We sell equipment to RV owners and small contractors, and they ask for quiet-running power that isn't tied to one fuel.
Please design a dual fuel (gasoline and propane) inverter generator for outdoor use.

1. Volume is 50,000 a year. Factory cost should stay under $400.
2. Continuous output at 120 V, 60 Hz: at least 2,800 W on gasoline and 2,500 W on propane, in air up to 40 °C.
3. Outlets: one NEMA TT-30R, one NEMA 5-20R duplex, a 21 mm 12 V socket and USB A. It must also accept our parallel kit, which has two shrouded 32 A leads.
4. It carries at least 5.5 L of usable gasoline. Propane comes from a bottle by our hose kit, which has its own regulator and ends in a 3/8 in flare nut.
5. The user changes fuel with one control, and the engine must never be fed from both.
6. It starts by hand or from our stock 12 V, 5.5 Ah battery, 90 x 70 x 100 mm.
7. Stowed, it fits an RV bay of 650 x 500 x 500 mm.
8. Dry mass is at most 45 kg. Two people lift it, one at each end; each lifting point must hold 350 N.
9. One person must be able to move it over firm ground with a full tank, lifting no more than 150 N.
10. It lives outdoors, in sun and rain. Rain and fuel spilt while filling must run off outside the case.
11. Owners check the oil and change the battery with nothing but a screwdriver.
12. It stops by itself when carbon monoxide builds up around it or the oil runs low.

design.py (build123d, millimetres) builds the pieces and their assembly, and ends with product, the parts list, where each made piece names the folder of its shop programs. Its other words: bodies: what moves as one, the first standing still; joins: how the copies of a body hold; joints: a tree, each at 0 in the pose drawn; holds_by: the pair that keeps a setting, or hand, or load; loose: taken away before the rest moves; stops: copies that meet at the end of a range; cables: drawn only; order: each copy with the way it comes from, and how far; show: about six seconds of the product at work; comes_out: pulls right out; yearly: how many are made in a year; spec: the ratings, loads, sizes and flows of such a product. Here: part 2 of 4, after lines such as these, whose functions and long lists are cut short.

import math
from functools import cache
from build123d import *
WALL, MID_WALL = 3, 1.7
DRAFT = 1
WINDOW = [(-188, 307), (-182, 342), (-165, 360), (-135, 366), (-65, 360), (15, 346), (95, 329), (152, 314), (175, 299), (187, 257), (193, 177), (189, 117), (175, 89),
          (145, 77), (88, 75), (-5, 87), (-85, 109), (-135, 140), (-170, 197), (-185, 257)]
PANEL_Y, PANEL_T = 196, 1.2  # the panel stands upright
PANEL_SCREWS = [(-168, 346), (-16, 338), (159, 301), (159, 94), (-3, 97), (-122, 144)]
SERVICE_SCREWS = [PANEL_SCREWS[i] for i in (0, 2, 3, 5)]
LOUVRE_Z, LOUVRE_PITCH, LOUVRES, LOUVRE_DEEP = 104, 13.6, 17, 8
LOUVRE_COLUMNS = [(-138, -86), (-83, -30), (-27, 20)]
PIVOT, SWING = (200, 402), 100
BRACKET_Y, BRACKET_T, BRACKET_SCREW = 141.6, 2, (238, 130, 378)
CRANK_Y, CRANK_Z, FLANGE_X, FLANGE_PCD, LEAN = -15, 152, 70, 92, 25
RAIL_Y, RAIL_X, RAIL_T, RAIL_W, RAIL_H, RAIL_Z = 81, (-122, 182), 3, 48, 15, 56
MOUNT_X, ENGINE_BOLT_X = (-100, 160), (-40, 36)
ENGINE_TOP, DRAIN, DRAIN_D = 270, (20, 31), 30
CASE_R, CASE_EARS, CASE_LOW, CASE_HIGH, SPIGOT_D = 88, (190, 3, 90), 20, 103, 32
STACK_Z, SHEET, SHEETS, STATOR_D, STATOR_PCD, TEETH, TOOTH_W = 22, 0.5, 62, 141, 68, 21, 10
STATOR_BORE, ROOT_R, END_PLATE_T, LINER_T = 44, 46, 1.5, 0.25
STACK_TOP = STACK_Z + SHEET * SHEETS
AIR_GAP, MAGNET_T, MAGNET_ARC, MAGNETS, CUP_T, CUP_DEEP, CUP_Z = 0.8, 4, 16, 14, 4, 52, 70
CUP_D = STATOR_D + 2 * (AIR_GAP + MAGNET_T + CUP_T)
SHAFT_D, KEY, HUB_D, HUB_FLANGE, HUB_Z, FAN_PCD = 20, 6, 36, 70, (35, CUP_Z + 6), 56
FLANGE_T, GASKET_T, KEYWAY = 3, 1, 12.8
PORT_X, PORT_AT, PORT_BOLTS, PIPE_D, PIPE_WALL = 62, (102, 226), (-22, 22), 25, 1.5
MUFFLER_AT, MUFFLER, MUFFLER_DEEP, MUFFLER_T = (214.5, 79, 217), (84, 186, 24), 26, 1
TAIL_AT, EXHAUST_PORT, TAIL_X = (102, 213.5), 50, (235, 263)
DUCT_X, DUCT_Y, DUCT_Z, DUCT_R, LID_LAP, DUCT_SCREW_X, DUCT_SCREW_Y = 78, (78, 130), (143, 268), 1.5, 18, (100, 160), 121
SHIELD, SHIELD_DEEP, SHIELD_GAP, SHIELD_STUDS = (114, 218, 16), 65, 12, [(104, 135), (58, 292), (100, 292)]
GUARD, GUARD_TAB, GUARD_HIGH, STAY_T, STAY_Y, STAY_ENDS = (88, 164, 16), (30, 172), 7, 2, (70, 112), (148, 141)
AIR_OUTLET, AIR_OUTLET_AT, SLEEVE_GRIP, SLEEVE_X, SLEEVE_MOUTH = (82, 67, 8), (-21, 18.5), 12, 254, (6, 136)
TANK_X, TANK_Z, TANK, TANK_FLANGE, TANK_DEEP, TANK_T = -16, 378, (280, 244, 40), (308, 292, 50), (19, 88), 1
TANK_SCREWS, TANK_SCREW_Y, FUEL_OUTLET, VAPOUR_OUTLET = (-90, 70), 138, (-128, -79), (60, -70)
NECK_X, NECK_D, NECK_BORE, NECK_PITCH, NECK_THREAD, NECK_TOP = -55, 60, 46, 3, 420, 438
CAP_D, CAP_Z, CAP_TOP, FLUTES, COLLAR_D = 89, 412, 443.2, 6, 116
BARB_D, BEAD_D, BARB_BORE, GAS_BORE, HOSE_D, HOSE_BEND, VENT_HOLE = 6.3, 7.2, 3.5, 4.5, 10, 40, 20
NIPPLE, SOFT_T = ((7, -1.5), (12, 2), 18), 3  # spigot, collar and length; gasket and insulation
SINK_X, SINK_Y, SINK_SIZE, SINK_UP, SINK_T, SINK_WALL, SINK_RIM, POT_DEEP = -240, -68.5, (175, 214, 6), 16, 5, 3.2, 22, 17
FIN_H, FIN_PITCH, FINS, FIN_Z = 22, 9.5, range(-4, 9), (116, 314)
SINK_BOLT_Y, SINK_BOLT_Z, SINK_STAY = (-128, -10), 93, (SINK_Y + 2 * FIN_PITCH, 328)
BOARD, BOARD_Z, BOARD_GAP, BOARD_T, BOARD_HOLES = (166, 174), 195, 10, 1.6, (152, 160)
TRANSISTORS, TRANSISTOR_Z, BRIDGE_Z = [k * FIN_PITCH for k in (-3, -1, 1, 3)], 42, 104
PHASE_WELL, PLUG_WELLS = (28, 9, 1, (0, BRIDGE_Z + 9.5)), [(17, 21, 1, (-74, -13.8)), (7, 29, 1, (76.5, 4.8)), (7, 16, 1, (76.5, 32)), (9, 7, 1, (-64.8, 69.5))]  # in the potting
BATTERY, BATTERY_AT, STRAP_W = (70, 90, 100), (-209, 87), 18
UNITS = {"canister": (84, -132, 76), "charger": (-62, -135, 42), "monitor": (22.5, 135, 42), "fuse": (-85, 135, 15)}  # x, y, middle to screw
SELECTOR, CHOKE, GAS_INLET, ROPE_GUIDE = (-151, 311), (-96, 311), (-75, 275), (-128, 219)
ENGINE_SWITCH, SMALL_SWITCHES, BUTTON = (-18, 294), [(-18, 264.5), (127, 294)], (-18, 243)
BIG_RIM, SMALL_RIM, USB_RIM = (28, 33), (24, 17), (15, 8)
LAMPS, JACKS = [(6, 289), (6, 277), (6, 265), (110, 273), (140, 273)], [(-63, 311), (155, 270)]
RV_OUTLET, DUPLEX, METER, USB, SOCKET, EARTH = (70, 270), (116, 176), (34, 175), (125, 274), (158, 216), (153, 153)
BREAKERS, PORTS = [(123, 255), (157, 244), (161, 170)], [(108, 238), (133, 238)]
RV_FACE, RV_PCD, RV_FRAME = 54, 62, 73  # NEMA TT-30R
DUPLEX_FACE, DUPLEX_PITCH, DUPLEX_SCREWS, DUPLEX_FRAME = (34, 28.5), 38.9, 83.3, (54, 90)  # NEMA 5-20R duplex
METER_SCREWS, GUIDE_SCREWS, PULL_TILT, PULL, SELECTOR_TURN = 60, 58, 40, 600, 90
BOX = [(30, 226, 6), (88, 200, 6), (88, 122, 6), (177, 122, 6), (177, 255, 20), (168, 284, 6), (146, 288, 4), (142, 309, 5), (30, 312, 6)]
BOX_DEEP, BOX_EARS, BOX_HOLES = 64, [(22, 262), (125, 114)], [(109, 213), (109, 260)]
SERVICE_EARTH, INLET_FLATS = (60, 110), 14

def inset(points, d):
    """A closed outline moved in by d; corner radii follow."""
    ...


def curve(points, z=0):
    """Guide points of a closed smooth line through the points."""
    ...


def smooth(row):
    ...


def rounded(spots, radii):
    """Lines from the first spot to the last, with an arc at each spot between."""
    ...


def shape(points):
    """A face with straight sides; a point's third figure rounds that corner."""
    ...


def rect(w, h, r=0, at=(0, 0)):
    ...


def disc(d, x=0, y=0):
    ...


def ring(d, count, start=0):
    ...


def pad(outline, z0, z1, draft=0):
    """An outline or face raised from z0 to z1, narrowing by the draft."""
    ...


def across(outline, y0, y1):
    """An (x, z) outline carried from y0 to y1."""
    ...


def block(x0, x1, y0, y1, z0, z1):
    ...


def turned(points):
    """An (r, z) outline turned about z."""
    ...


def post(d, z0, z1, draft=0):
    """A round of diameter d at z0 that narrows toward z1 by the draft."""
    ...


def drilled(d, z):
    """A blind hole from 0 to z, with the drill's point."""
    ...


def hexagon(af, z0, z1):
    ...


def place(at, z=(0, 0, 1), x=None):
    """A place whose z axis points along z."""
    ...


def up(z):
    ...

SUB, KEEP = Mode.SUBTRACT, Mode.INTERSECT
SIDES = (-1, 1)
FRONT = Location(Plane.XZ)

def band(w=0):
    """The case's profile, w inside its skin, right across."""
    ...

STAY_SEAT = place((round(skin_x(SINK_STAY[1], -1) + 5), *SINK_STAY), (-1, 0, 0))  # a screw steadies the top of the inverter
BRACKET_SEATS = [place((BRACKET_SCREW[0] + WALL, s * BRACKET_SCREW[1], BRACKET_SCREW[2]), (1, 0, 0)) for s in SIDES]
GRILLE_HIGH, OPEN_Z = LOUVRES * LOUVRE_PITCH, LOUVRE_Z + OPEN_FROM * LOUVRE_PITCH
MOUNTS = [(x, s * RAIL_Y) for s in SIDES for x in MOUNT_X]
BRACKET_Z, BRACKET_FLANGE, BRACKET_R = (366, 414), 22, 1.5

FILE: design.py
BRACKET_LEG = [(BRACKET_SCREW[0], BRACKET_Z[0]), (BRACKET_SCREW[0], BRACKET_Z[0] + 24), (228, BRACKET_Z[0] + 24, 2), (210, BRACKET_Z[1], 6), (181, BRACKET_Z[1], 6), (181, 384, 6), (205, BRACKET_Z[0], 8)]

@cache
def make_front_bracket():
    x, y, t = BRACKET_SCREW[0], BRACKET_Y, BRACKET_T
    with BuildPart() as bracket:
        add(pad([(170, -y), (x, -y, BRACKET_R + t), (x, BRACKET_FLANGE - y), (x - t, BRACKET_FLANGE - y), (x - t, t - y, BRACKET_R), (170, t - y)], *BRACKET_Z))
        add(across(BRACKET_LEG, -y, -100), mode=KEEP)
        add([FRONT * Pos(*PIVOT) * post(8.2, y - t, y), BRACKET_SEATS[0] * post(6.4, -6, 0)], mode=SUB)
    return bracket.part


def make_rear_bracket():
    return make_front_bracket().mirror(Plane.XZ)


# Engine, bought complete, and its supports

CRANK = place((FLANGE_X, CRANK_Y, CRANK_Z), (1, 0, 0))
PORT = place((PORT_X, *PORT_AT), (1, 0, 0), (0, 0, 1))
FLANGE_BOLTS, STATOR_BOLTS, FAN_BOLTS = ring(FLANGE_PCD, 4, 45), ring(STATOR_PCD, 4), ring(FAN_PCD, 2)
ENGINE_BOLTS = [(x, s * RAIL_Y) for s in SIDES for x in ENGINE_BOLT_X]
ENGINE_PLUG, ENGINE_TABS = place((0, -76, 120), (0, -1, 0)), [(x, 0) for x in range(-24, 31, 6)]
PETROL_IN, GAS_IN = place((-72, 62, 263), (0, -1, 0)), place((-132, 56, 256), (0, -1, 0))
DUCT_HIGH, DUCT_MID = DUCT_Z[1] - DUCT_Z[0], sum(DUCT_Z) / 2
DUCT_BORE = rect(DUCT_Y[1] - DUCT_Y[0] - MUFFLER_T, DUCT_HIGH - 2 * MUFFLER_T, 3, ((sum(DUCT_Y) + MUFFLER_T) / 2, DUCT_MID))
BARB_TIP, BEAD_AT = BARB_D - 0.8, (4, 5)  # the bead lies so far behind the tip, and the hose clip behind the bead


def barb(length=16):
    front, rear = (length - d for d in BEAD_AT)
    return turned([(0, 0), (BARB_D / 2, 0), (BARB_D / 2, rear), (BEAD_D / 2, rear), (BEAD_D / 2, front), (BARB_TIP / 2, length), (0, length)])


def make_engine():
    barrel = place((5, CRANK_Y, CRANK_Z), (0, math.cos(math.radians(LEAN)), math.sin(math.radians(LEAN))))
    def shroud(w):
        """Fan cover, the way to the cylinder, the shroud round its fins, and the outlet on which the duct sits."""
        return [CRANK * post(190 - 2 * w, -120 - w, w - 195, 2), CRANK * Rot(0, 0, LEAN) * pad(rect(160 - 2 * w, 88 - 2 * w, 10, (80, 0)), 2 * w - 120, w - 170),
                barrel * block(w - 57, 64 - w, w - 58, 58 - w, 58 + w, 172 - w) & block(-99, 99, 0, 199, 0, ENGINE_TOP - w),
                block(50 + w, DUCT_X - w, DUCT_Y[0] - 1 + w, DUCT_Y[1] + 26 - w, DUCT_Z[0] - 2 + w, ENGINE_TOP - w), Plane.YZ * pad(inset(DUCT_BORE, 0.3 + w / 2), DUCT_X - 5, DUCT_X + 12)]
    with BuildPart() as engine:
        add([*shroud(0), CRANK * post(160, -195, -230, 8)])  # with the recoil starter, through whose slots the blower draws
        add([*shroud(2), CRANK * post(140, -190, -227)], mode=SUB)
        add(CRANK * pad(rect(124, 170, 22, (8, -12)), 0, -120))  # crankcase
        add(pad(rect(106, 2 * RAIL_Y + 28, 8, (sum(ENGINE_BOLT_X) / 2, 0)), RAIL_Z, RAIL_Z + 12))
        with Locations(barrel):
            add([post(84, 40, 145), pad(rect(100, 92, 8), 143, 171), pad(rect(86, 66, 12), 171, 194, 6)])  # cylinder, head, rocker cover
            add([pad(rect(106, 104, 10), z, z + 2.5) for z in range(84, 141, 8)])
        with Locations(CRANK):
            add(post(56, -30, -120).moved(Pos(-80, 50)))  # starter motor
            add([Rot(0, 0, a) * block(30, 66, -4, 4, -231, -224) for a in range(0, 360, 30)], mode=SUB)
            add(post(SPIGOT_D - 0.1, -1, 3.5))  # centres the alternator
            add([post(25.2, 4, -40), *(Pos(*at) * post(8, 0, -16) for at in FLANGE_BOLTS)], mode=SUB)
        add([block(-104, -54, 90, 130, 232, ENGINE_TOP), pad(rect(66, 88, 12, (-135, 122)), 190, ENGINE_TOP)])  # carburettor, air cleaner
        add(place((-79, 129, 251), (0, 1, 0)) * post(18, 0, 27))  # solenoid, which opens the carburettor's jets
        add([PETROL_IN * block(-15, 15, -14, 7, -30, 0), GAS_IN * post(28, 0, -28)])  # pulse pump; gas valve, which only the running engine's vacuum opens
        add([PETROL_IN * barb(), GAS_IN * barb(), PORT * pad(rect(62, 34, 16), 0, -30)])
        add([PETROL_IN * post(BARB_BORE, -20, 17), GAS_IN * post(GAS_BORE, -20, 17)] + [PORT * post(22, 0, -24), *(PORT * Pos(x, 0) * post(6, 0, -14) for x in PORT_BOLTS)], mode=SUB)
        with Locations(ENGINE_PLUG):
            add([pad(rect(60, 14, 2, (3, 0)), 1, -10), *tabs(1, ENGINE_TABS)])
        add([place((35, 45, 97), (0, 0.98, 0.2)) * post(24, 0, 130), Pos(*DRAIN) * hexagon(14, RAIL_Z - 7, RAIL_Z)])  # oil filler, to the service opening; drain bolt
        with Locations(*ENGINE_BOLTS):
            add(post(9, RAIL_Z, RAIL_Z + 12), mode=SUB)
    return engine.part


KEY_Z, KEY_L = HUB_Z[0] + 5, 30


def make_crankshaft():
    with BuildPart() as shaft:
        add([post(25, -38, HUB_Z[0]), post(SHAFT_D - 0.04, 0, HUB_Z[1] - 2), post(14, 0, HUB_Z[1] + 16)])
        add(make_key(), mode=SUB)
    return shaft.part


def make_key():
    return block(SHAFT_D / 2 - 3.5, SHAFT_D / 2 + 2.5, -KEY / 2, KEY / 2, KEY_Z, KEY_Z + KEY_L)


def channel(wide, high, t, r):
    """A U of sheet with its back on y = 0 and its legs toward +y."""
    a, b = wide / 2, wide / 2 - t
    return [(-a, high), (-a, 0, r + t), (a, 0, r + t), (a, high), (b, high), (b, t, r), (-b, t, r), (-b, high)]


def make_engine_support():
    with BuildPart() as support:
        add(Plane.YZ * pad(channel(RAIL_W, RAIL_H, RAIL_T, RAIL_T), *RAIL_X))
        with Locations(*[(x, 0) for x in MOUNT_X + ENGINE_BOLT_X]):
            add(post(9, 0, RAIL_T), mode=SUB)
    return support.part


# Engine mounts

RUBBER_BUFFER_D = 30  # diameter
RUBBER_BUFFER_H = 30  # height over the plates, without studs
RUBBER_BUFFER_THREAD = 8  # thread, major diameter
RUBBER_BUFFER_PLATE = 2  # thickness of the plates
RUBBER_BUFFER_LOW_STUD = [20]  # stud below the lower plate, none in kind C
RUBBER_BUFFER_LOW_NUT = []  # depth of the tapped hole in the lower plate, none in kinds A and B
RUBBER_BUFFER_TOP_STUD = []  # stud above the upper plate, none in kinds B and C
RUBBER_BUFFER_TOP_NUT = [8]  # depth of the tapped hole in the upper plate, none in kind A


def rubber_buffer_helper(studs, nuts):
    low = (Align.CENTER, Align.CENTER, Align.MIN)
    with BuildPart() as plate:
        Cylinder(RUBBER_BUFFER_D / 2 - 0.3, RUBBER_BUFFER_PLATE, align=low)
        for length in studs:
            with Locations((0, 0, -length)):
                Cylinder(RUBBER_BUFFER_THREAD / 2, length + 0.1, align=low)
            chamfer(plate.faces().sort_by(Axis.Z)[0].edges(), 0.12 * RUBBER_BUFFER_THREAD)
        for depth in nuts:  # a closed bush, riveted in the plate and buried in the rubber
            Cylinder(0.78 * RUBBER_BUFFER_THREAD, depth + 1, align=low)
            Cylinder(RUBBER_BUFFER_THREAD / 2, depth, align=low, mode=Mode.SUBTRACT)
    return plate.part


def make_rubber_buffer_lower_plate():
    return rubber_buffer_helper(RUBBER_BUFFER_LOW_STUD, RUBBER_BUFFER_LOW_NUT)


def make_rubber_buffer_rubber_body():
    with BuildPart() as rubber:
        with Locations((0, 0, RUBBER_BUFFER_H / 2)):
            Cylinder(RUBBER_BUFFER_D / 2, RUBBER_BUFFER_H - 2 * RUBBER_BUFFER_PLATE)
        for depth in RUBBER_BUFFER_LOW_NUT:
            Cylinder(0.78 * RUBBER_BUFFER_THREAD + 0.02, 2 * depth + 2.04, mode=Mode.SUBTRACT)
        for depth in RUBBER_BUFFER_TOP_NUT:
            with Locations((0, 0, RUBBER_BUFFER_H)):
                Cylinder(0.78 * RUBBER_BUFFER_THREAD + 0.02, 2 * depth + 2.04, mode=Mode.SUBTRACT)
    return rubber.part


def make_rubber_buffer_upper_plate():
    with BuildPart() as plate:
        with Locations(Location((0, 0, RUBBER_BUFFER_H), (180, 0, 0))):
            add(rubber_buffer_helper(RUBBER_BUFFER_TOP_STUD, RUBBER_BUFFER_TOP_NUT))
    return plate.part


# Alternator: drawn along z from the engine's flange

CASE_SCREWS = ring(*CASE_EARS)

PILOT_D, PILOT_TOP, CAST_STOCK = STATOR_BORE - 0.1, STACK_TOP - 0.2, 0.5  # the stack is centred on a turned pilot
COILS_D = 120  # the links from coil to coil
AIR_HOLES, AIR_HOLE_D = ring(134, 9, 10), 20
LEAD_HOLE = AIR_HOLES[4]  # the stator's leads leave by this one, in a grommet, away from the rotor


def case_ears(z0, z1):
    return [Rot(0, 0, CASE_EARS[2] + 120 * k) * pad(rect(15, 11.5, 4, (CASE_EARS[0] / 2 - 1.8, 0)), z0, z1, 1.5) for k in range(CASE_EARS[1])]

def inner_cover_casting():
    with BuildPart() as cover:
        add(turned([(SPIGOT_D / 2, 0), (CASE_R + 0.5, 0), (CASE_R, CASE_LOW), (CASE_R - 3, CASE_LOW), (CASE_R - 3.6, 4, 2), (SPIGOT_D / 2 + 0.2, 4)]))
        add([*case_ears(0, CASE_LOW), pad(rect(30, 8, 1, (0, 2 - CASE_R)), 0, 4, 1)])  # ears, and a land for the gate
        for side in SIDES:  # air inlets
            with PolarLocations(CASE_R - 2, CASE_EARS[1], CASE_EARS[2] + side * 35):
                add(pad(rect(12, 36), CASE_LOW, 8, 3), mode=SUB)
        with Locations(*STATOR_BOLTS):
            add(post(14, 3, STACK_Z + CAST_STOCK, 2.5))
            add(post(4.6, STACK_Z + CAST_STOCK, 0, 1.5), mode=SUB)
        add(post(PILOT_D + 2 * CAST_STOCK, PILOT_TOP, 3, -DRAFT) - post(HUB_D + 1.2, 3, PILOT_TOP, -DRAFT))
        for spots, d in ((FLANGE_BOLTS, 9.2), (AIR_HOLES, AIR_HOLE_D)):
            with Locations(*spots):
                add(post(d, 4, 0, 3), mode=SUB)
        with Locations(*CASE_SCREWS):
            add(post(3.8, CASE_LOW, 0, 1.5), mode=SUB)
    return cover.part


def make_inner_cover():
    with BuildPart() as cover:
        add(inner_cover_casting())
        add(post(2 * CASE_R, STACK_Z, STACK_TOP) - post(PILOT_D, 0, STACK_TOP), mode=SUB)
        with Locations(*STATOR_BOLTS):
            add([post(5, 0, STACK_Z), post(6, STACK_Z - 17, STACK_Z)], mode=SUB)
        with Locations(*CASE_SCREWS):
            add(post(4, 0, CASE_LOW), mode=SUB)
    return cover.part


def make_lead_grommet():
    r = AIR_HOLE_D / 2 + 0.15
    with BuildPart() as grommet:
        add(turned([(5, 6), (13, 6), (13, 4), (r, 4), (r, 0), (r + 1, 0), (r - 0.6, -3), (5, -3)]))
    return grommet.part


def stator_outline():
    r, h = STATOR_D / 2, TOOTH_W / 2
    side = [(ROOT_R, h, 1), (r - 5, h, 0.6), (r - 3, 8.5, 0.5), (r - 0.55, 8.5, 0.5), (r - 0.06, 3)]
    tooth = [(x, -y, *more) for x, y, *more in side] + side[::-1]
    return [(*tuple(Vector(x, y).rotate(Axis.Z, 360 * k / TEETH))[:2], *more) for k in range(TEETH) for x, y, *more in tooth]


def make_lamination():
    """Non-oriented silicon steel, insulated by its coat."""
    with BuildPart() as lamination:
        add(pad(stator_outline(), 0, SHEET))
        add([post(STATOR_BORE, 0, SHEET), *(Pos(*at) * post(6.4, 0, SHEET) for at in STATOR_BOLTS)], mode=SUB)
    return lamination.part


def make_end_plate():
    """Keeps the coils off the ends of the stack."""
    with BuildPart() as plate:
        add(pad(stator_outline(), 0, END_PLATE_T))
        add(post(STATOR_PCD + 16, 0, END_PLATE_T), mode=SUB)
    return plate.part


def make_slot_liner():
    def flanks(w):
        side = [(STATOR_D / 2 - 5.3, TOOTH_W / 2 + w), (ROOT_R + w, TOOTH_W / 2 + w, 1 - w)]
        return side + [(*tuple(Vector(x, -y).rotate(Axis.Z, 360 / TEETH))[:2], *more) for x, y, *more in side[::-1]]
    with BuildPart() as liner:
        add(pad(flanks(0) + flanks(LINER_T)[::-1], STACK_Z - END_PLATE_T, STACK_TOP + END_PLATE_T))
    return liner.part


def make_winding():
    """The main winding has 18 turns of 1.4 mm wire on each of 18 teeth, six to a phase, in star.
    The charging and control windings have the other three teeth."""
    high, mid = STACK_TOP - STACK_Z, (STACK_TOP + STACK_Z) / 2
    ends = [Plane.YZ.offset(r) * shape(rect(wide, high + 16, 5, (0, mid))).outer_wire() for r, wide in ((48, 14.2), (64.5, 19))]
    with BuildPart() as winding:
        with PolarLocations(0, TEETH):
            add(Solid.make_loft(ends, True) - block(40, 70, -TOOTH_W / 2 - LINER_T, TOOTH_W / 2 + LINER_T, STACK_Z - END_PLATE_T, STACK_TOP + END_PLATE_T))
        add(post(COILS_D + 4, STACK_Z - 8.5, STACK_Z - 5.5) - post(COILS_D - 5, 0, STACK_Z))
    return winding.part


def drawn(plan, deep, w, corner, flange=0):
    """A solid pan, w inside its outer skin, with its mouth on z = 0. flange: the radius into a flange of thickness TANK_T."""
    with BuildPart() as pan:
        add(pad(plan(w), -5, deep - w))
        fillet(pan.faces().sort_by(Axis.Z)[-1].edges(), corner - w)
        if flange:
            add(block(-300, 300, -300, 300, -20, TANK_T - w))
            fillet(pan.faces().filter_by(Axis.Z).sort_by(Axis.Z)[1].inner_wires()[0].edges(), flange + w)
    return pan.part


def cup_form(w):
    return drawn(lambda w: disc(CUP_D - 2 * w), CUP_DEEP, w, 12)


CUP_HOLES = [(0, 0, HUB_D + 0.1), *((*at, 7) for at in FAN_BOLTS), *((*at, 24) for at in ring(104, 6, 30))]


def pierced(outer, inner, rim, holes):
    with BuildPart() as pan:
        add(outer)
        add(inner, mode=SUB)
        add(pad(rim, 0, 200), mode=KEEP)
        add([Pos(x, y) * post(d, -1, 200) for x, y, d in holes], mode=SUB)
    return pan.part


def make_rotor_cup():
    return pierced(cup_form(0), cup_form(CUP_T), rect(200, 200), CUP_HOLES)


def make_magnet():
    r = STATOR_D / 2 + AIR_GAP
    with BuildPart() as magnet:
        with BuildSketch(Plane.XZ):
            add(shape([(r, STACK_Z), (r + MAGNET_T - 0.02, STACK_Z), (r + MAGNET_T - 0.02, STACK_TOP), (r, STACK_TOP)]))
        revolve(axis=Axis.Z, revolution_arc=MAGNET_ARC)
    return magnet.part


def make_rotor_hub():
    a, b = HUB_Z
    with BuildPart() as hub:
        add(turned([(SHAFT_D / 2, a), (HUB_D / 2 - 1, a), (HUB_D / 2, a + 1), (HUB_D / 2, CUP_Z), (HUB_FLANGE / 2, CUP_Z), (HUB_FLANGE / 2, b), (SHAFT_D / 2, b)]))
        add([block(0, KEYWAY, -KEY / 2, KEY / 2, a, b), *(Pos(*at) * post(6, CUP_Z, b) for at in FAN_BOLTS)], mode=SUB)
    return hub.part


FAN_R, FAN_DISH = 78, 13


def make_fan():
    """Its blades face the rotor cup and draw the air through the stator."""
    with BuildPart() as fan:
        add(turned([(17, 0), (39.5, 0), (40.5, FAN_DISH), (FAN_R, FAN_DISH), (FAN_R, FAN_DISH + WALL), (37.8, FAN_DISH + WALL), (36.8, WALL), (17.1, WALL)]))
        with PolarLocations(64.5, 13):
            add(pad(rect(25, 2.4), FAN_DISH + 1, -4, DRAFT))
        with Locations(*FAN_BOLTS):
            add(post(6.5, 0, WALL), mode=SUB)
    return fan.part


def make_outer_cover():
    deep, t = CASE_HIGH - CASE_LOW, 2.5
    with BuildPart() as cover:
        add([turned([(0, 0), (CASE_R, 0), (CASE_R - 2.4, deep, 6), (0, deep)]), *case_ears(0, WALL)])
        add(turned([(0, 0), (CASE_R - t, 0), (CASE_R - 2.3 - t, deep - t, 3.5), (0, deep - t)]), mode=SUB)
        add(pad(rect(*AIR_OUTLET, AIR_OUTLET_AT), deep - 1, deep + SLEEVE_GRIP + 2, 0.6))
        add(pad(inset(rect(*AIR_OUTLET, AIR_OUTLET_AT), 2.2), deep + SLEEVE_GRIP + 2, deep - t - 1, 0.6), mode=SUB)
        with Locations(*CASE_SCREWS):
            add(post(5.4, 0, WALL), mode=SUB)
    return cover.part


# Muffler: two pans about a baffle

MUFFLER_PLACE = place(MUFFLER_AT, (1, 0, 0))
MUFFLER_RIM = inset(rect(*MUFFLER), -7)
MUFFLER_BACK, MUFFLER_FRONT = (MUFFLER_AT[0] + s * (MUFFLER_T / 2 + MUFFLER_DEEP) for s in SIDES)
SHIELD_X = MUFFLER_BACK - SHIELD_GAP - MUFFLER_T


def facing_engine(x):
    """The place of a piece that is drawn toward the engine from x."""
    return MUFFLER_PLACE * up(x - MUFFLER_AT[0]) * Rot(0, 180, 0)


def seen_from_engine(points):
    return [(MUFFLER_AT[1] - y, z - MUFFLER_AT[2], *more) for y, z, *more in points]


INLET_HOLES, OUTLET_HOLES = seen_from_engine([(*PORT_AT, PIPE_D + 0.2)]), [(TAIL_AT[0] - MUFFLER_AT[1], TAIL_AT[1] - MUFFLER_AT[2], PIPE_D + 0.2)]
SHIELD_HOLES, SHIELD_WINDOW, GUARD_HOLE = seen_from_engine((*at, 5.5) for at in SHIELD_STUDS), seen_from_engine(inset(DUCT_BORE, 1)), seen_from_engine([(*TAIL_AT, PIPE_D + 6)])[0]


def muffler_form(w):
    return drawn(lambda w: inset(rect(*MUFFLER), w), MUFFLER_DEEP, w, 5, 4)


def make_inlet_pan():
    return pierced(muffler_form(0), muffler_form(MUFFLER_T), MUFFLER_RIM, INLET_HOLES)


def make_outlet_pan():
    return pierced(muffler_form(0), muffler_form(MUFFLER_T), MUFFLER_RIM, OUTLET_HOLES)


def make_baffle():
    with BuildPart() as baffle:
        add(pad(MUFFLER_RIM, 0, MUFFLER_T))
        with Locations((0, -62)), GridLocations(14, 14, 4, 3):
            add(post(8, 0, MUFFLER_T), mode=SUB)
    return baffle.part


HEADER_L, TAIL_L = 136, TAIL_X[1] - TAIL_X[0]
TAIL_FLANGE_T, ARRESTER_T, ARRESTER_SCREWS = 4, 0.8, ring(35, 2)  # a driver reaches the screws through the grille's port


def make_header_pipe():
    with BuildPart() as pipe:
        add(post(PIPE_D, 0, HEADER_L) - post(PIPE_D - 2 * PIPE_WALL, 0, HEADER_L))
    return pipe.part


def make_tail_pipe():
    with BuildPart() as pipe:
        add(post(PIPE_D, 0, TAIL_L) - post(PIPE_D - 2 * PIPE_WALL, 0, TAIL_L))
    return pipe.part


def port_plate(t, bore):
    with BuildPart() as plate:
        add(pad(rect(64, 40, 19), 0, t))
        add([post(bore, 0, t), *(Pos(x, 0) * post(6.6, 0, t) for x in PORT_BOLTS)], mode=SUB)
    return plate.part


def make_port_flange():
    return port_plate(FLANGE_T, PIPE_D + 0.2)


def make_port_gasket():
    return port_plate(GASKET_T, PIPE_D - 2)


def make_tail_flange(taps=ARRESTER_SCREWS):
    with BuildPart() as flange:
        add(pad(rect(50, 38, 18), 0, TAIL_FLANGE_T))
        add([post(PIPE_D + 0.2, 0, TAIL_FLANGE_T), *(Pos(*at) * post(4, 0, TAIL_FLANGE_T) for at in taps)], mode=SUB)
    return flange.part


def make_spark_arrester():
    r = PIPE_D / 2 - PIPE_WALL - 0.2
    with BuildPart() as arrester:
        add(pad(rect(45, 30, 14), 0, ARRESTER_T) - post(2 * r - 1, 0, 1))
        add(turned([(r + 1.6, 0), (r + 1.6, 13), (r + 1, 13), (r + 1, ARRESTER_T), (r - 0.6, ARRESTER_T), (r - 0.6, -12), (r - 2.6, -25), (r - 2, -25), (r, -12), (r, 0)]))
        add([Pos(*at) * post(4.5, 0, 1) for at in ARRESTER_SCREWS], mode=SUB)
        add([block(-r + 2, r - 2, y - 0.3, y + 0.3, -25, -24.5) & post(2 * r - 4.2, -26, 0) for y in range(-6, 7, 2)])  # mesh
    return arrester.part


def shield_form(w):
    return drawn(lambda w: inset(rect(*SHIELD), w), SHIELD_DEEP, w, 5)


def make_heat_shield():
    """A pan round the muffler, which stands in it on three studs. The air comes in by the window and sweeps the gap."""
    with BuildPart() as shield:
        add(pierced(shield_form(0), shield_form(MUFFLER_T), rect(300, 300), SHIELD_HOLES))
        add(pad(SHIELD_WINDOW, 0, SHIELD_DEEP), mode=SUB)
    return shield.part


def make_muffler_guard():
    """Stands between the muffler and the grille, with air on both its faces."""
    with BuildPart() as guard:
        add(pad(rect(*GUARD), 0, MUFFLER_T))
        add(Plane.YZ * pad(channel(GUARD_TAB[1], GUARD_HIGH, MUFFLER_T, DUCT_R), -GUARD_TAB[0] / 2, GUARD_TAB[0] / 2))
        add(Pos(*GUARD_HOLE[:2]) * post(GUARD_HOLE[2], 0, MUFFLER_T), mode=SUB)
    return guard.part


def make_muffler_stay():
    (toe, top), t, r = STAY_ENDS, STAY_T, STAY_T
    with BuildPart() as stay:
        add(across([(toe, RAIL_Z), (SHIELD_X, RAIL_Z, r + t), (SHIELD_X, top), (SHIELD_X - t, top), (SHIELD_X - t, RAIL_Z + t, r), (toe, RAIL_Z + t)], *STAY_Y))
        add([Pos(*MOUNTS[-1]) * post(9.5, RAIL_Z, RAIL_Z + t), place((SHIELD_X, *SHIELD_STUDS[0]), (1, 0, 0)) * post(5.5, -t, 0)], mode=SUB)
    return stay.part


# The duct round the header, and its lid over the exhaust bolts: width, legs, and the screws' holes in the legs
DUCT_ENDS = (DUCT_X + 0.5, SHIELD_X)
DUCT = (DUCT_HIGH, DUCT_Y[1] - DUCT_Y[0] - DUCT_R, DUCT_SCREW_Y - DUCT_Y[0], 3.3)
DUCT_LID = (DUCT_HIGH + 2 * MUFFLER_T, LID_LAP, DUCT_Y[1] + MUFFLER_T - DUCT_SCREW_Y, 4.8)


def duct_half(wide, legs, hole_at, hole):
    with BuildPart() as half:
        add(Plane.YZ * pad(channel(wide, legs, MUFFLER_T, DUCT_R), *DUCT_ENDS))
        add([place((x, 0, hole_at), (0, 1, 0)) * post(hole, -wide, wide) for x in DUCT_SCREW_X], mode=SUB)
    return half.part


def make_air_duct():
    return duct_half(*DUCT)


def make_duct_lid():
    return duct_half(*DUCT_LID)


def window(y0, y1, z0):
    """An outline behind the louvres, from z0 to the top row."""
    z1 = LOUVRE_Z + GRILLE_HIGH - 3.6
    return rect(y1 - y0, z1 - z0, 3, ((y0 + y1) / 2, (z0 + z1) / 2))


# Rubber sleeves from the power unit to the right end: the outline that each grips, where its grip ends, its mouth and its wall
GRILLE_SEAL = (rect(*SHIELD, MUFFLER_AT[1:]), SHIELD_X + SHIELD_DEEP, window(*(MUFFLER_AT[1] + s * SHIELD[0] / 2 for s in SIDES), MUFFLER_AT[2] - SHIELD[1] / 2), 2.3)
ALTERNATOR_SLEEVE = (rect(*AIR_OUTLET, (CRANK_Y + AIR_OUTLET_AT[0], CRANK_Z + AIR_OUTLET_AT[1])), FLANGE_X + CASE_HIGH + SLEEVE_GRIP + 2, window(LOUVRE_COLUMNS[0][0] + 1, *SLEEVE_MOUTH), 3)


def sleeve_form(grip, x, mouth, w):
    stations = ((x - SLEEVE_GRIP, grip), (x + 1, grip), (SLEEVE_X, mouth), (290, mouth))
    return Solid.make_loft([Plane.YZ.offset(x) * shape(inset(outline, -w)).outer_wire() for x, outline in stations], True)


def sleeve(grip, x, mouth, wall):
    """Stretched over its seat; its lip presses on the back of the louvres."""
    with BuildPart() as piece:
        add(sleeve_form(grip, x, mouth, wall) & band(LOUVRE_DEEP - 0.4))
        add(sleeve_form(grip, x, mouth, -0.4), mode=SUB)
    return piece.part


def make_grille_seal():
    return sleeve(*GRILLE_SEAL)


def make_alternator_sleeve():
    return sleeve(*ALTERNATOR_SLEEVE)


# Tank: both pans are drawn mouth down

TANK_PLACE, NECK_Z = Pos(TANK_X, 0, TANK_Z), TANK_Z + TANK_DEEP[0]
TANK_HOLES = [(x - TANK_X, s * TANK_SCREW_Y, 6.8) for x in TANK_SCREWS for s in SIDES]
TOP_HOLES = [*TANK_HOLES, (NECK_X - TANK_X, 0, NECK_BORE + 4.2), (VAPOUR_OUTLET[0] - TANK_X, VAPOUR_OUTLET[1], VENT_HOLE)]
BOTTOM_HOLES = [*TANK_HOLES, (FUEL_OUTLET[0] - TANK_X, -FUEL_OUTLET[1], 7.2)]


def tank_form(deep, w):
    return drawn(lambda w: inset(rect(*TANK), w), deep, w, 11, 5)


def make_tank_top():
    return pierced(tank_form(TANK_DEEP[0], 0), tank_form(TANK_DEEP[0], TANK_T), rect(*TANK_FLANGE), TOP_HOLES)


def make_tank_bottom():
    return pierced(tank_form(TANK_DEEP[1], 0), tank_form(TANK_DEEP[1], TANK_T), rect(*TANK_FLANGE), BOTTOM_HOLES)


def make_tank_insulation():
    with BuildPart() as sheet:
        add(pad(rect(*TANK), 0, SOFT_T))
        add(Pos(*BOTTOM_HOLES[-1][:2]) * post(22, 0, SOFT_T), mode=SUB)
    return sheet.part


NECK_RELIEF, NECK_NOSE, STRAINER_SEAT = (NECK_THREAD - 8, NECK_D - 5.5), (NECK_D - 5, 3.5, 6), (NECK_BORE + 4, 1.5)
NECK_DIP = 8  # filled to the neck's foot, the tank holds 6.4 L under 0.45 L of air


def make_filler_neck():
    r, bore, (low, waist), (nose, plain, lead), (seat, deep) = NECK_D / 2, NECK_BORE / 2, NECK_RELIEF, NECK_NOSE, STRAINER_SEAT
    with BuildPart() as neck:
        add(up(-NECK_Z) * turned([(bore, NECK_Z - NECK_DIP), (bore + 2, NECK_Z - NECK_DIP), (bore + 2, NECK_Z), (r, NECK_Z), (r, low), (waist / 2, low), (waist / 2, NECK_THREAD), (r, NECK_THREAD),
                                  (r, NECK_TOP - lead), (nose / 2, NECK_TOP - plain), (nose / 2, NECK_TOP), (seat / 2, NECK_TOP), (seat / 2, NECK_TOP - deep), (bore, NECK_TOP - deep)]))
    return neck.part


def make_nipple():
    (spigot, low), (collar, high), long = NIPPLE
    with BuildPart() as nipple:
        add([post(spigot, low, 0), post(collar, 0, high), barb(long)])
        add(post(BARB_BORE, low, long), mode=SUB)
    return nipple.part


VENT_AXIS = 11


def make_vent_grommet():
    r = VENT_HOLE / 2 + 0.15
    with BuildPart() as grommet:
        add(turned([(7.75, 3), (13, 3), (13, 0), (r, 0), (r, -TANK_T), (r + 0.6, -TANK_T - 0.6), (r - 0.6, -6), (7.75, -6)]))
    return grommet.part


def make_vent_valve():
    """Its float shuts the vent when petrol reaches it or the set tips."""
    side = place((0, 0, VENT_AXIS), (1, 0, 0))
    with BuildPart() as valve:
        add([post(16, -7, 3), post(20, 3, 22), side * up(9) * barb(17)])
        add([post(BARB_BORE, -7, VENT_AXIS), side * post(BARB_BORE, -2, 26)], mode=SUB)
    return valve.part


CAP_SEAT = NECK_TOP + 0.8 * SOFT_T - CAP_Z  # the gasket is squeezed by a fifth, on the neck itself
CAP_THREAD, CAP_BORE = CAP_SEAT - 2 * NECK_PITCH, 57.5


def fuel_cap_moulding():
    r, high = CAP_D / 2, CAP_TOP - CAP_Z
    def flutes(w):
        return [Pos(*at) * post(42 + 2 * w, high + 1, -1, 1.5) for at in ring(CAP_D + 35, FLUTES, 17)]
    with BuildPart() as cap:
        add(turned([(0, 0), (r, 0), (r - 0.6, high - 6, 3), (35, high), (0, high)]).cut(*flutes(0)))
        add(turned([(0, 0), (r - 2.5, 0), (r - 3, high - 7.6), (34.4, CAP_SEAT), (0, CAP_SEAT)]).cut(*flutes(2.5)), mode=SUB)
        add(post(NECK_D + 6, high - 2, NECK_THREAD - CAP_Z - 1, 0.5))  # threaded sleeve and gasket seat
        add(post(CAP_BORE, 0, CAP_SEAT, 0.55), mode=SUB)
        add(post(NECK_BORE - 3.6, CAP_SEAT, CAP_SEAT - 2.2) - post(NECK_BORE - 7, 0, high))
    return cap.part


def make_fuel_cap():
    with BuildPart() as cap:
        add(fuel_cap_moulding())
        add(post(NECK_D, 0, CAP_THREAD), mode=SUB)
    return cap.part


def make_cap_gasket():
    with BuildPart() as gasket:
        add(post(NECK_D - 4.5, 0, SOFT_T) - post(NECK_BORE - 4.8, 0, SOFT_T))
    return gasket.part


def make_strainer():
    r, rim = NECK_BORE / 2 - 0.3, STRAINER_SEAT[0] / 2 - 0.2
    with BuildPart() as strainer:
        add(turned([(0, -60), (r - 3.7, -60), (r, 0), (rim, 0), (rim, 1.2), (r - 1.2, 1.2), (r - 4.8, -58.8), (0, -58.8)]))
        with Locations((0, 0, -60)), PolarLocations(12, 8):
            add(post(7, 0, 2), mode=SUB)  # mesh
    return strainer.part


def make_spill_collar():
    r = COLLAR_D / 2
    def plan(w):
        return disc(COLLAR_D - 2 * w).fuse(shape([(0, w - r + 4), (0, r - w - 4), (-80 - w, 36 - w), (-80 - w, w - 36)])).clean().face()
    with BuildPart() as collar:
        add(pad(plan(0), 0, 10))
        add(Plane.XZ * pad([(-35, 10), (-81, 3), (-81, 11), (-35, 11)], -r, r), mode=SUB)  # the spout falls away
        add([pad(plan(3), 2, 11), post(NECK_D - 1.6, 0, 2)], mode=SUB)
    return collar.part


def hose(*points):
    spots = [Vector(p) for p in points]
    with BuildPart() as tube:
        with BuildSketch(Plane(spots[0], z_dir=spots[1] - spots[0])):
            Circle(HOSE_D / 2)
            Circle(BARB_D / 2 - 0.15, mode=SUB)
        sweep(path=Wire(rounded(spots, [HOSE_BEND] * len(spots))))
    return tube.part


def make_hose_clip():
    with BuildPart() as clip:
        add([post(HOSE_D + 1.2, 0, 6), *(block(x - 0.3, x + 0.3, 0, HOSE_D / 2 + 3.5, 0, 6) for x in (-2.5, 2.5))])
        add(post(HOSE_D - 0.1, 0, 6), mode=SUB)
    return clip.part

# Inverter, battery and small units

SINK = place((SINK_X, SINK_Y, BOARD_Z), (1, 0, 0))
SINK_PLAN = rect(*SINK_SIZE, (0, SINK_UP))

BOARD_SCREWS = [p[:2] for p in rect(*BOARD_HOLES)] + [(17, BOARD_HOLES[1] / 2)]
TRANSISTOR_SCREWS = [(x, TRANSISTOR_Z) for x in TRANSISTORS]
SINK_EARS = [(y - SINK_Y, SINK_BOLT_Z - BOARD_Z) for y in SINK_BOLT_Y]
SINK_POST = (SINK_STAY[0] - SINK_Y, SINK_STAY[1] - BOARD_Z, STAY_SEAT.position.X + WALL - SINK_X)
TAP_DRILLS, TAP_DEEP = {3: 2.5, 4: 3.3}, 8
SINK_TAPS = [((*at, BOARD_GAP), 4) for at in BOARD_SCREWS] + [((*at, 0), 3) for at in TRANSISTOR_SCREWS] + [((0, BRIDGE_Z, 0), 4)]  # place, thread


def sink_room(deep):
    return pad(inset(SINK_PLAN, SINK_WALL), 0, deep, -2)


def sink_casting():
    """A tray for the potted board, with fins on its back, two ears for the base and a post for the left shell."""
    x, y, end = SINK_POST
    with BuildPart() as sink:
        add(pad(SINK_PLAN, -SINK_T, SINK_RIM, DRAFT))
        add([pad(rect(22, 26, 5, (at[0], at[1] + 4)), -SINK_T, 0, 2) for at in SINK_EARS] + [pad(rect(18, 22, 5, (x, y - 3)), -SINK_T, 0, 2)])
        add(sink_room(SINK_RIM), mode=SUB)
        add([pad(rect(3.2, FIN_Z[1] - FIN_Z[0], 0, (k * FIN_PITCH, sum(FIN_Z) / 2 - BOARD_Z)), -SINK_T, -SINK_T - FIN_H, 2) for k in FINS])
        add([Pos(*at[:2]) * (post(9, 0, BOARD_GAP, 3) if at[2] else post(d + 4.5, -SINK_T, -TAP_DEEP - 6, 3)) for at, d in SINK_TAPS] + [Pos(x, y) * post(11, -SINK_T, end, 2)])
        add([Pos(*at) * post(2.9, 0, -TAP_DEEP, 2) for at, d in SINK_TAPS if d == 4] + [Pos(*at) * post(7.2, 0, -SINK_T, 3) for at in SINK_EARS] + [Pos(x, y) * post(4.5, end, end + 15, DRAFT), Pos(x, y) * post(5.5, 0, end + 18, 2)], mode=SUB)
    return sink.part


def make_heat_sink():
    with BuildPart() as sink:
        add(sink_casting())
        for at, d in SINK_TAPS:
            add([Pos(*at) * post(d, 0, -TAP_DEEP), Pos(*at) * drilled(TAP_DRILLS[d], -TAP_DEEP - 3)], mode=SUB)
    return sink.part


def make_potting():
    """Poured over the DC link's leads. Masking plugs leave wells at the phase tabs and the board's other connectors, which take their leads later."""
    with BuildPart() as resin:
        add(sink_room(POT_DEEP))
        add([up(BOARD_GAP) * pad(rect(*BOARD), 0, BOARD_T), Pos(0, BRIDGE_Z) * make_rectifier(), *(Pos(*at) * make_transistor() for at in TRANSISTOR_SCREWS)], mode=SUB)
        add([Pos(*at[:2]) * post(PAN_HEADS[d][0], 0, 7.5 if d == 3 else at[2] / 3 + 11.5) for at, d in SINK_TAPS] + [Pos(*at) * post(9, 0, BOARD_GAP, 3) for at in BOARD_SCREWS], mode=SUB)
        add([pad(rect(*PHASE_WELL), 8, POT_DEEP), *(pad(rect(*well), BOARD_GAP + BOARD_T, POT_DEEP) for well in PLUG_WELLS)], mode=SUB)
    return resin.part


def make_inverter_board():
    with BuildPart() as board:
        add(pad(rect(*BOARD), 0, BOARD_T))
        for spots, d in ((BOARD_SCREWS, 4.3), ([(x + k * LEG_PITCH, TRANSISTOR_Z - LEG_OUT) for x in TRANSISTORS for k in (-1, 0, 1)], 1.5)):
            with Locations(*spots):
                add(post(d, 0, BOARD_T), mode=SUB)
    return board.part


LEG_PITCH, LEG_OUT = 5.45, 20  # TO-247


def make_transistor():
    a, b, c = -LEG_OUT - 0.3, 0.3 - LEG_OUT, 2.6 - LEG_OUT  # each leg is kinked, and the board rests on the kink
    leg = [(-14, 2.2), (c - 0.6, 2.2), (c - 0.6, BOARD_GAP - 0.6), (a, BOARD_GAP - 0.6), (a, BOARD_GAP + 3), (b, BOARD_GAP + 3), (b, BOARD_GAP), (c, BOARD_GAP), (c, 2.8), (-14, 2.8)]
    with BuildPart() as transistor:
        add([block(-8, 8, -15, 6, 0, 5), *(Plane.YZ * pad(leg, k * LEG_PITCH - 0.6, k * LEG_PITCH + 0.6) for k in (-1, 0, 1))])
        add(post(3.5, 0, 5), mode=SUB)
    return transistor.part


def tabs(z, spots=((-3, 0), (3, 0)), wide=4.4):
    """Push-on terminals behind a unit."""
    return [block(x - 0.4, x + 0.4, y - wide / 2, y + wide / 2, z, z + math.copysign(7, z)) for x, y in spots]


BRIDGE_TABS = [(-9, 9), (0, 9), (9, 9), (-9, -9), (9, -9)]


def make_rectifier():
    with BuildPart() as rectifier:
        add([pad(rect(28, 28, 2), 0, 8), *tabs(8, BRIDGE_TABS)])
        add(post(4.6, 0, 8), mode=SUB)
    return rectifier.part


def make_battery():
    with BuildPart() as battery:
        add([pad(rect(*BATTERY[:2], 3), 0, BATTERY[2]), *tabs(BATTERY[2], ((24, -32), (24, 32)))])
    return battery.part


def make_battery_strap():
    wide, high, mid = BATTERY[1], BATTERY[2] + WALL, (BATTERY[2] - WALL) / 2
    with BuildPart() as strap:
        add(Plane.YZ * pad(rect(wide + 4, high + 4, 2, (0, mid)), -STRAP_W / 2, STRAP_W / 2))
        add(Plane.YZ * pad(rect(wide, high, 0, (0, mid)), -STRAP_W, STRAP_W), mode=SUB)
    return strap.part


def unit(half, *body):
    """A unit on a strip with a hole at each end."""
    with BuildPart() as piece:
        add([pad(rect(2 * half + 14, 14, 5), 0, WALL), *body])
        add([Pos(s * half, 0) * post(5.4, 0, WALL) for s in SIDES], mode=SUB)
    return piece.part


def make_canister():
    return unit(UNITS["canister"][2], place((0, 0, 24), (1, 0, 0)) * post(46, -62, 62), *(Pos(s * 50, 0, 44) * barb(20) for s in SIDES)) - Pos(-50, 0, 30) * post(BARB_BORE, 0, 40)


def make_fuse_holder():
    return unit(UNITS["fuse"][2], pad(rect(18, 14, 2), 0, 20), *tabs(20, ((-6, 0), (6, 0))))


def make_module(fins=()):
    return unit(UNITS["charger"][2], pad(rect(66, 42, 3), 0, 24), *tabs(24, ((-15, 0), (-5, 0), (5, 0), (15, 0))), *(block(-31, 31, y - 0.8, y + 0.8, 23, 50) for y in fins))


# Control panel. Its fittings are drawn along z, outward from its face

PANEL = FRONT * up(PANEL_Y)
BACK = -PANEL_T
RV_SCREWS = ring(RV_PCD, 4, 45)
DUPLEX_STUDS = [(DUPLEX[0], DUPLEX[1] + s * DUPLEX_SCREWS / 2) for s in SIDES]
PAIR_SCREWS = [(x + s * pitch / 2, z) for (x, z), pitch in ((METER, METER_SCREWS), (ROPE_GUIDE, GUIDE_SCREWS)) for s in SIDES]
GAS_TETHER = [(-10, -6), (-26, -8), (-38, -11), (-41, -21), (-32, -22)]
SOCKET_TETHER = [(-5, -10), (-5, -22), (1, -29), (8, -25), (10, -17)]
ROPE_EYE, BALL_D = (0, 5, 11.5), 16


def duplex_faces(play):
    with BuildSketch() as faces:
        with Locations((0, -DUPLEX_PITCH / 2), (0, DUPLEX_PITCH / 2)):
            add(disc(DUPLEX_FACE[0] + 2 * play) & shape(rect(50, DUPLEX_FACE[1] + 2 * play)))
    return faces.faces()


def inlet_shank(play):
    """Two flats keep the gas inlet from turning under a spanner."""
    return (disc(16 + 2 * play) & shape(rect(INLET_FLATS + 2 * play, 20))).face()


def side_panel(screws):
    with BuildPart() as panel:
        add(pad(smooth(curve(inset(WINDOW, 1))), BACK, 0))
        with Locations(*screws):
            add(post(5.6, BACK, 0), mode=SUB)
    return panel.part


def make_service_panel():
    return side_panel(SERVICE_SCREWS).mirror(Plane.XY)


def make_control_panel():
    shifted = lambda at, spots: [(at[0] + p[0], at[1] + p[1]) for p in spots]
    holes = [([SELECTOR, CHOKE, *PORTS], 12.2), ([BUTTON], 16.2), (LAMPS, 5.2), (JACKS, 8.2), (BREAKERS, 10.2), ([SOCKET], 23.6), ([EARTH], 5.3), (PAIR_SCREWS, 4.5),
             ([RV_OUTLET], RV_FACE + 0.6), ([DUPLEX, *shifted(RV_OUTLET, RV_SCREWS)], 3.4), (shifted(ROPE_GUIDE, [ROPE_EYE]), 12),
             (shifted(GAS_INLET, GAS_TETHER[-1:]) + shifted(SOCKET, SOCKET_TETHER[-1:]), 3.8)]
    windows = [([ENGINE_SWITCH], BIG_RIM), (SMALL_SWITCHES, SMALL_RIM), ([USB], USB_RIM), ([METER], (51, 31))]
    with BuildPart() as panel:
        add(side_panel(PANEL_SCREWS))
        with BuildSketch():
            for spots, d in holes:
                with Locations(*spots):
                    Circle(d / 2)
            for spots, (w, h) in windows:
                with Locations(*spots):
                    RectangleRounded(w - 1.8, h - 1.8, 0.6)
            with Locations(DUPLEX):
                add(duplex_faces(0.3))
            with Locations(GAS_INLET):
                add(inlet_shank(0.1))
        extrude(amount=BACK, mode=SUB)
    return panel.part


def make_control_box():
    with BuildPart() as box:
        add([pad(BOX, 0, -BOX_DEEP, DRAFT), *(pad(rect(22, 22, 4, at), 0, -2.5) for at in BOX_EARS)])
        add(pad(inset(BOX, 2), 0, 2 - BOX_DEEP, DRAFT), mode=SUB)
        add([Pos(*at) * post(6, 0, -3) for at in BOX_EARS] + [Pos(*at) * post(25.2, 2 - BOX_DEEP, -BOX_DEEP) for at in BOX_HOLES], mode=SUB)
    return box.part


STEM_D, STEM_FLAT, STEM_TOP, PLUG_D, VALVE_PORTS, VALVE_BARB = 6, 2.2, 14, 12, (-10, 10), 11
GAS_Z, PETROL_Z, STOP_Z = -19, -35, (-45, -41)
CUT_OFF_TABS = ((-4, 16.5), (4, 16.5))  # of the switch on top of the valve, closed only at the petrol stop
GAS_WAY = Vector(GAS_INLET[0] - SELECTOR[0] - VALVE_PORTS[1], GAS_INLET[1] - SELECTOR[1]).normalized()  # from the valve to the gas inlet
GAS_PORT, ELBOW_PORT = place((VALVE_PORTS[1], 0, GAS_Z), tuple(GAS_WAY), (0, 0, 1)), place((0, 0, GAS_Z), tuple(-GAS_WAY), (0, 0, 1))


def stem(play, z0, z1, draft=0):
    return pad((disc(STEM_D + 2 * play) & shape(rect(10, 10, 0, (0, STEM_FLAT + play - 5)))).face(), z0, z1, draft)


def make_fuel_valve():
    """One plug in two passages: it opens the petrol at one stop, the gas at the other, and neither half way."""
    ports = [(place((x, -VALVE_BARB, z), (0, -1, 0)), bore) for x, z, bore in ((VALVE_PORTS[0], GAS_Z, GAS_BORE), *((x, PETROL_Z, BARB_BORE) for x in VALVE_PORTS))]
    with BuildPart() as valve:
        add([pad(rect(32, 2 * VALVE_BARB, 3), BACK, STOP_Z[0] - 3), post(12, BACK, 6.3), pad(rect(20, 12, 1, (0, 16.5)), -20, -40), *tabs(-40, CUT_OFF_TABS), GAS_PORT * post(9, 0, 10), GAS_PORT * up(10) * barb(), *(at * barb() for at, bore in ports)])
        add([post(PLUG_D + 0.1, STOP_Z[0] - 1, -6), post(STEM_D + 0.1, -7, 7), GAS_PORT * post(GAS_BORE, 0, 27), *(at * post(bore, -VALVE_BARB - 1, 17) for at, bore in ports)], mode=SUB)
        add([place((0, 0, z), (1, 0, 0)) * post(bore + 0.1, -12.5, 12.5) for z, bore in ((GAS_Z, GAS_BORE), (PETROL_Z, BARB_BORE))], mode=SUB)
        add(pad([(-1, -1.02), (9, -1.02), (9, 9), (-1.02, 9)], STOP_Z[0] - 0.1, STOP_Z[1] + 0.1), mode=SUB)
    return valve.part


def make_valve_plug():
    with BuildPart() as plug:
        add([post(PLUG_D, STOP_Z[0] - 0.95, -6.05), post(STEM_D, -7, 6.8), Rot(0, 0, -45) * stem(0, 6.8, STEM_TOP), block(0, 8.5, -1, 1, *STOP_Z)])
        add([place((0, 0, z), way) * post(bore + 0.1, -7, 7) for z, way, bore in ((GAS_Z, (0, 1, 0), GAS_BORE), (PETROL_Z, (1, 0, 0), BARB_BORE))], mode=SUB)
        add(post(3, STEM_TOP - 8, STEM_TOP), mode=SUB)
    return plug.part


def make_selector_knob():
    def form(w):
        lever = pad(inset([(-13, -8.5, 3), (32, -7, 3), (32, 7, 3), (-13, 8.5, 3)], w), 1, 22, 1.5) & across([(-20, 0), (40, 0), (40, 9 - w), (10, 21 - w), (-7, 21 - w), (-20, 14 - w)], -20, 20)
        return lever + turned([(0, 1), (16 - w, 1), (15.7 - w, 9 - w), (0, 9 - w)])
    with BuildPart() as knob:
        add(form(0))
        add(form(2.2), mode=SUB)
        add(pad(rect(10.4, 16), 20, 6.8, 0.6) & form(1))
        add(Pos(27, 0) * post(3.6, 13.2, 15.4, 5))  # pointer
        add([stem(0.11, 6, STEM_TOP, 0.55), post(3.3, 10, 17), post(6.5, 22, STEM_TOP + 2, DRAFT)], mode=SUB)
    return knob.part


CHOKE_PULL = 15


def make_choke_body():
    with BuildPart() as body:
        add([turned([(0, 0), (17, 0), (16.5, 3), (14, 3), (12, 1.5), (6, 1.5), (6, 5), (0, 5)]), post(12, 0, -12), post(9, 0, -36)])
        add([post(4.1, -33, 5), post(6.2, -33, -30 + CHOKE_PULL)], mode=SUB)
    return body.part


def make_choke_pull():
    with BuildPart() as pull:
        add([turned([(0, 5), (5, 5), (5, 9), (9, 12), (9, 16, 1), (0, 16)]), post(4, -31, 5), post(6, -33, -30)])
    return pull.part


def make_gas_inlet():
    with BuildPart() as inlet:
        add([hexagon(19, 0, 6), turned([(0, 6), (7.95, 6), (7.95, 16), (6.7, 16), (4, 18.7), (0, 18.7)]), pad(inlet_shank(0), 0, -12)])  # SAE 3/8 in male flare
        add([post(GAS_BORE, -12, 19), post(10, -12, -3)], mode=SUB)
    return inlet.part


def make_gas_elbow():
    with BuildPart() as elbow:
        add([post(10, -5, -13), Rot(0, 0, math.degrees(math.atan2(GAS_WAY.Y, GAS_WAY.X))) * pad(rect(11, 11, 1), -13, GAS_Z - 5.5), ELBOW_PORT * up(5.5) * barb()])
        add([post(GAS_BORE, -5, GAS_Z - 2), ELBOW_PORT * post(GAS_BORE - 0.1, 0, 22)], mode=SUB)
    return elbow.part


def tether(points):
    """A flat strap that ends in a barbed stud through the panel."""
    with BuildPart() as strap:
        with BuildSketch():
            with BuildLine():
                Spline(*points)
            trace(line_width=2.6)
        extrude(amount=2)
        with Locations(points[-1]):
            add([post(7, 0, 2.6), turned([(0, 0), (2, 0), (2, BACK - 0.1), (2.5, BACK - 0.6), (1.5, -4), (0, -4)])])
    return strap.part


def make_gas_cap():
    with BuildPart() as cap:
        add([post(28, 0, 22.5, 2), pad([(-9, -9), (0, -21, 3), (9, -9)], 0, 2.5), tether(GAS_TETHER)])
        add([post(23, 0, 6.3), post(15.5, 0, 19.5), post(19, 21.8, 23) - post(16, 21, 23)], mode=SUB)
    return cap.part


def make_rope_guide():
    x, y, z = ROPE_EYE
    with BuildPart() as guide:
        add([pad(rect(50, 36, 6), 0, 6, 20), pad(rect(GUIDE_SCREWS + 12, 12, 5.5), 0, 2.5)])
        add(pad(rect(44, 30, 3), 0, 3.5, 20), mode=SUB)
        with Locations((x, y)):  # socket for the grip's ball end
            add([post(21.4, 4, z + 1, DRAFT), post(21.4, 4, 0, DRAFT)])
            add([post(BALL_D + 0.6, z + 1, z - BALL_D / 2, 0.5), post(6, 0, z)], mode=SUB)
        add([Pos(s * GUIDE_SCREWS / 2, 0) * post(4.5, 0, 3) for s in SIDES], mode=SUB)
    return guide.part


PULL_FACE, PULL_BAR = 24, (82, 22, 10.8)


def make_starter_grip():
    """Drawn from the middle of its ball end."""
    with BuildPart() as grip:
        add(pad(rect(*PULL_BAR), PULL_FACE, PULL_FACE - 2))
        add(pad(rect(*PULL_BAR), PULL_FACE - 2, 10, 5.5) & Plane.YZ * pad([(-12, 11.2), (0, 11), (12, 11.2), (12, 30), (-12, 30)], -50, 50))
        add([turned([(0, 0), (5, 0), (5, 6.2), (8.2, 11.5), (0, 11.5)]), Solid.make_sphere(BALL_D / 2)])
        add([pad(inset(rect(*PULL_BAR), 3), PULL_FACE - 3, PULL_FACE), pad(inset(rect(*PULL_BAR), 3.8), PULL_FACE - 3, 13.5, 3), post(7, 14, -4.5, DRAFT), post(4.6, -9, 0)], mode=SUB)
    return grip.part


def make_rope_button():
    with BuildPart() as button:
        add(pad(inset(rect(*PULL_BAR), 2.96), 0, 3))
        add([Pos(x, s * (PULL_BAR[1] / 2 - 3.1)) * turned([(0, 0), (0.1, 0), (0.3, 1), (0.3, 3), (0, 3)]) for x in range(-28, 29, 8) for s in SIDES])  # crush ribs
        add([block(x - 0.5, x + 0.5, -10, 10, 2.5, 3) for x in (-10, 10)], mode=SUB)
    return button.part


SWITCH_TABS = ((0, -9), (0, 0), (0, 9))  # stop, common, start


def snap_in(rim, deep, *spots):
    """A unit with a rim on the panel and two catches behind it."""
    w, h = rim
    catches = [across([(s * (w / 2 - 1.5), BACK), (s * (w / 2 - 0.4), BACK), (s * (w / 2 - 1), BACK - 5), (s * (w / 2 - 1.5), BACK - 5)], -2, 2) for s in SIDES]
    return [pad(rect(w, h, 1), 0, 2), pad(rect(w - 2, h - 2, 0.6), 0, -deep), *catches, *tabs(-deep, *spots)]
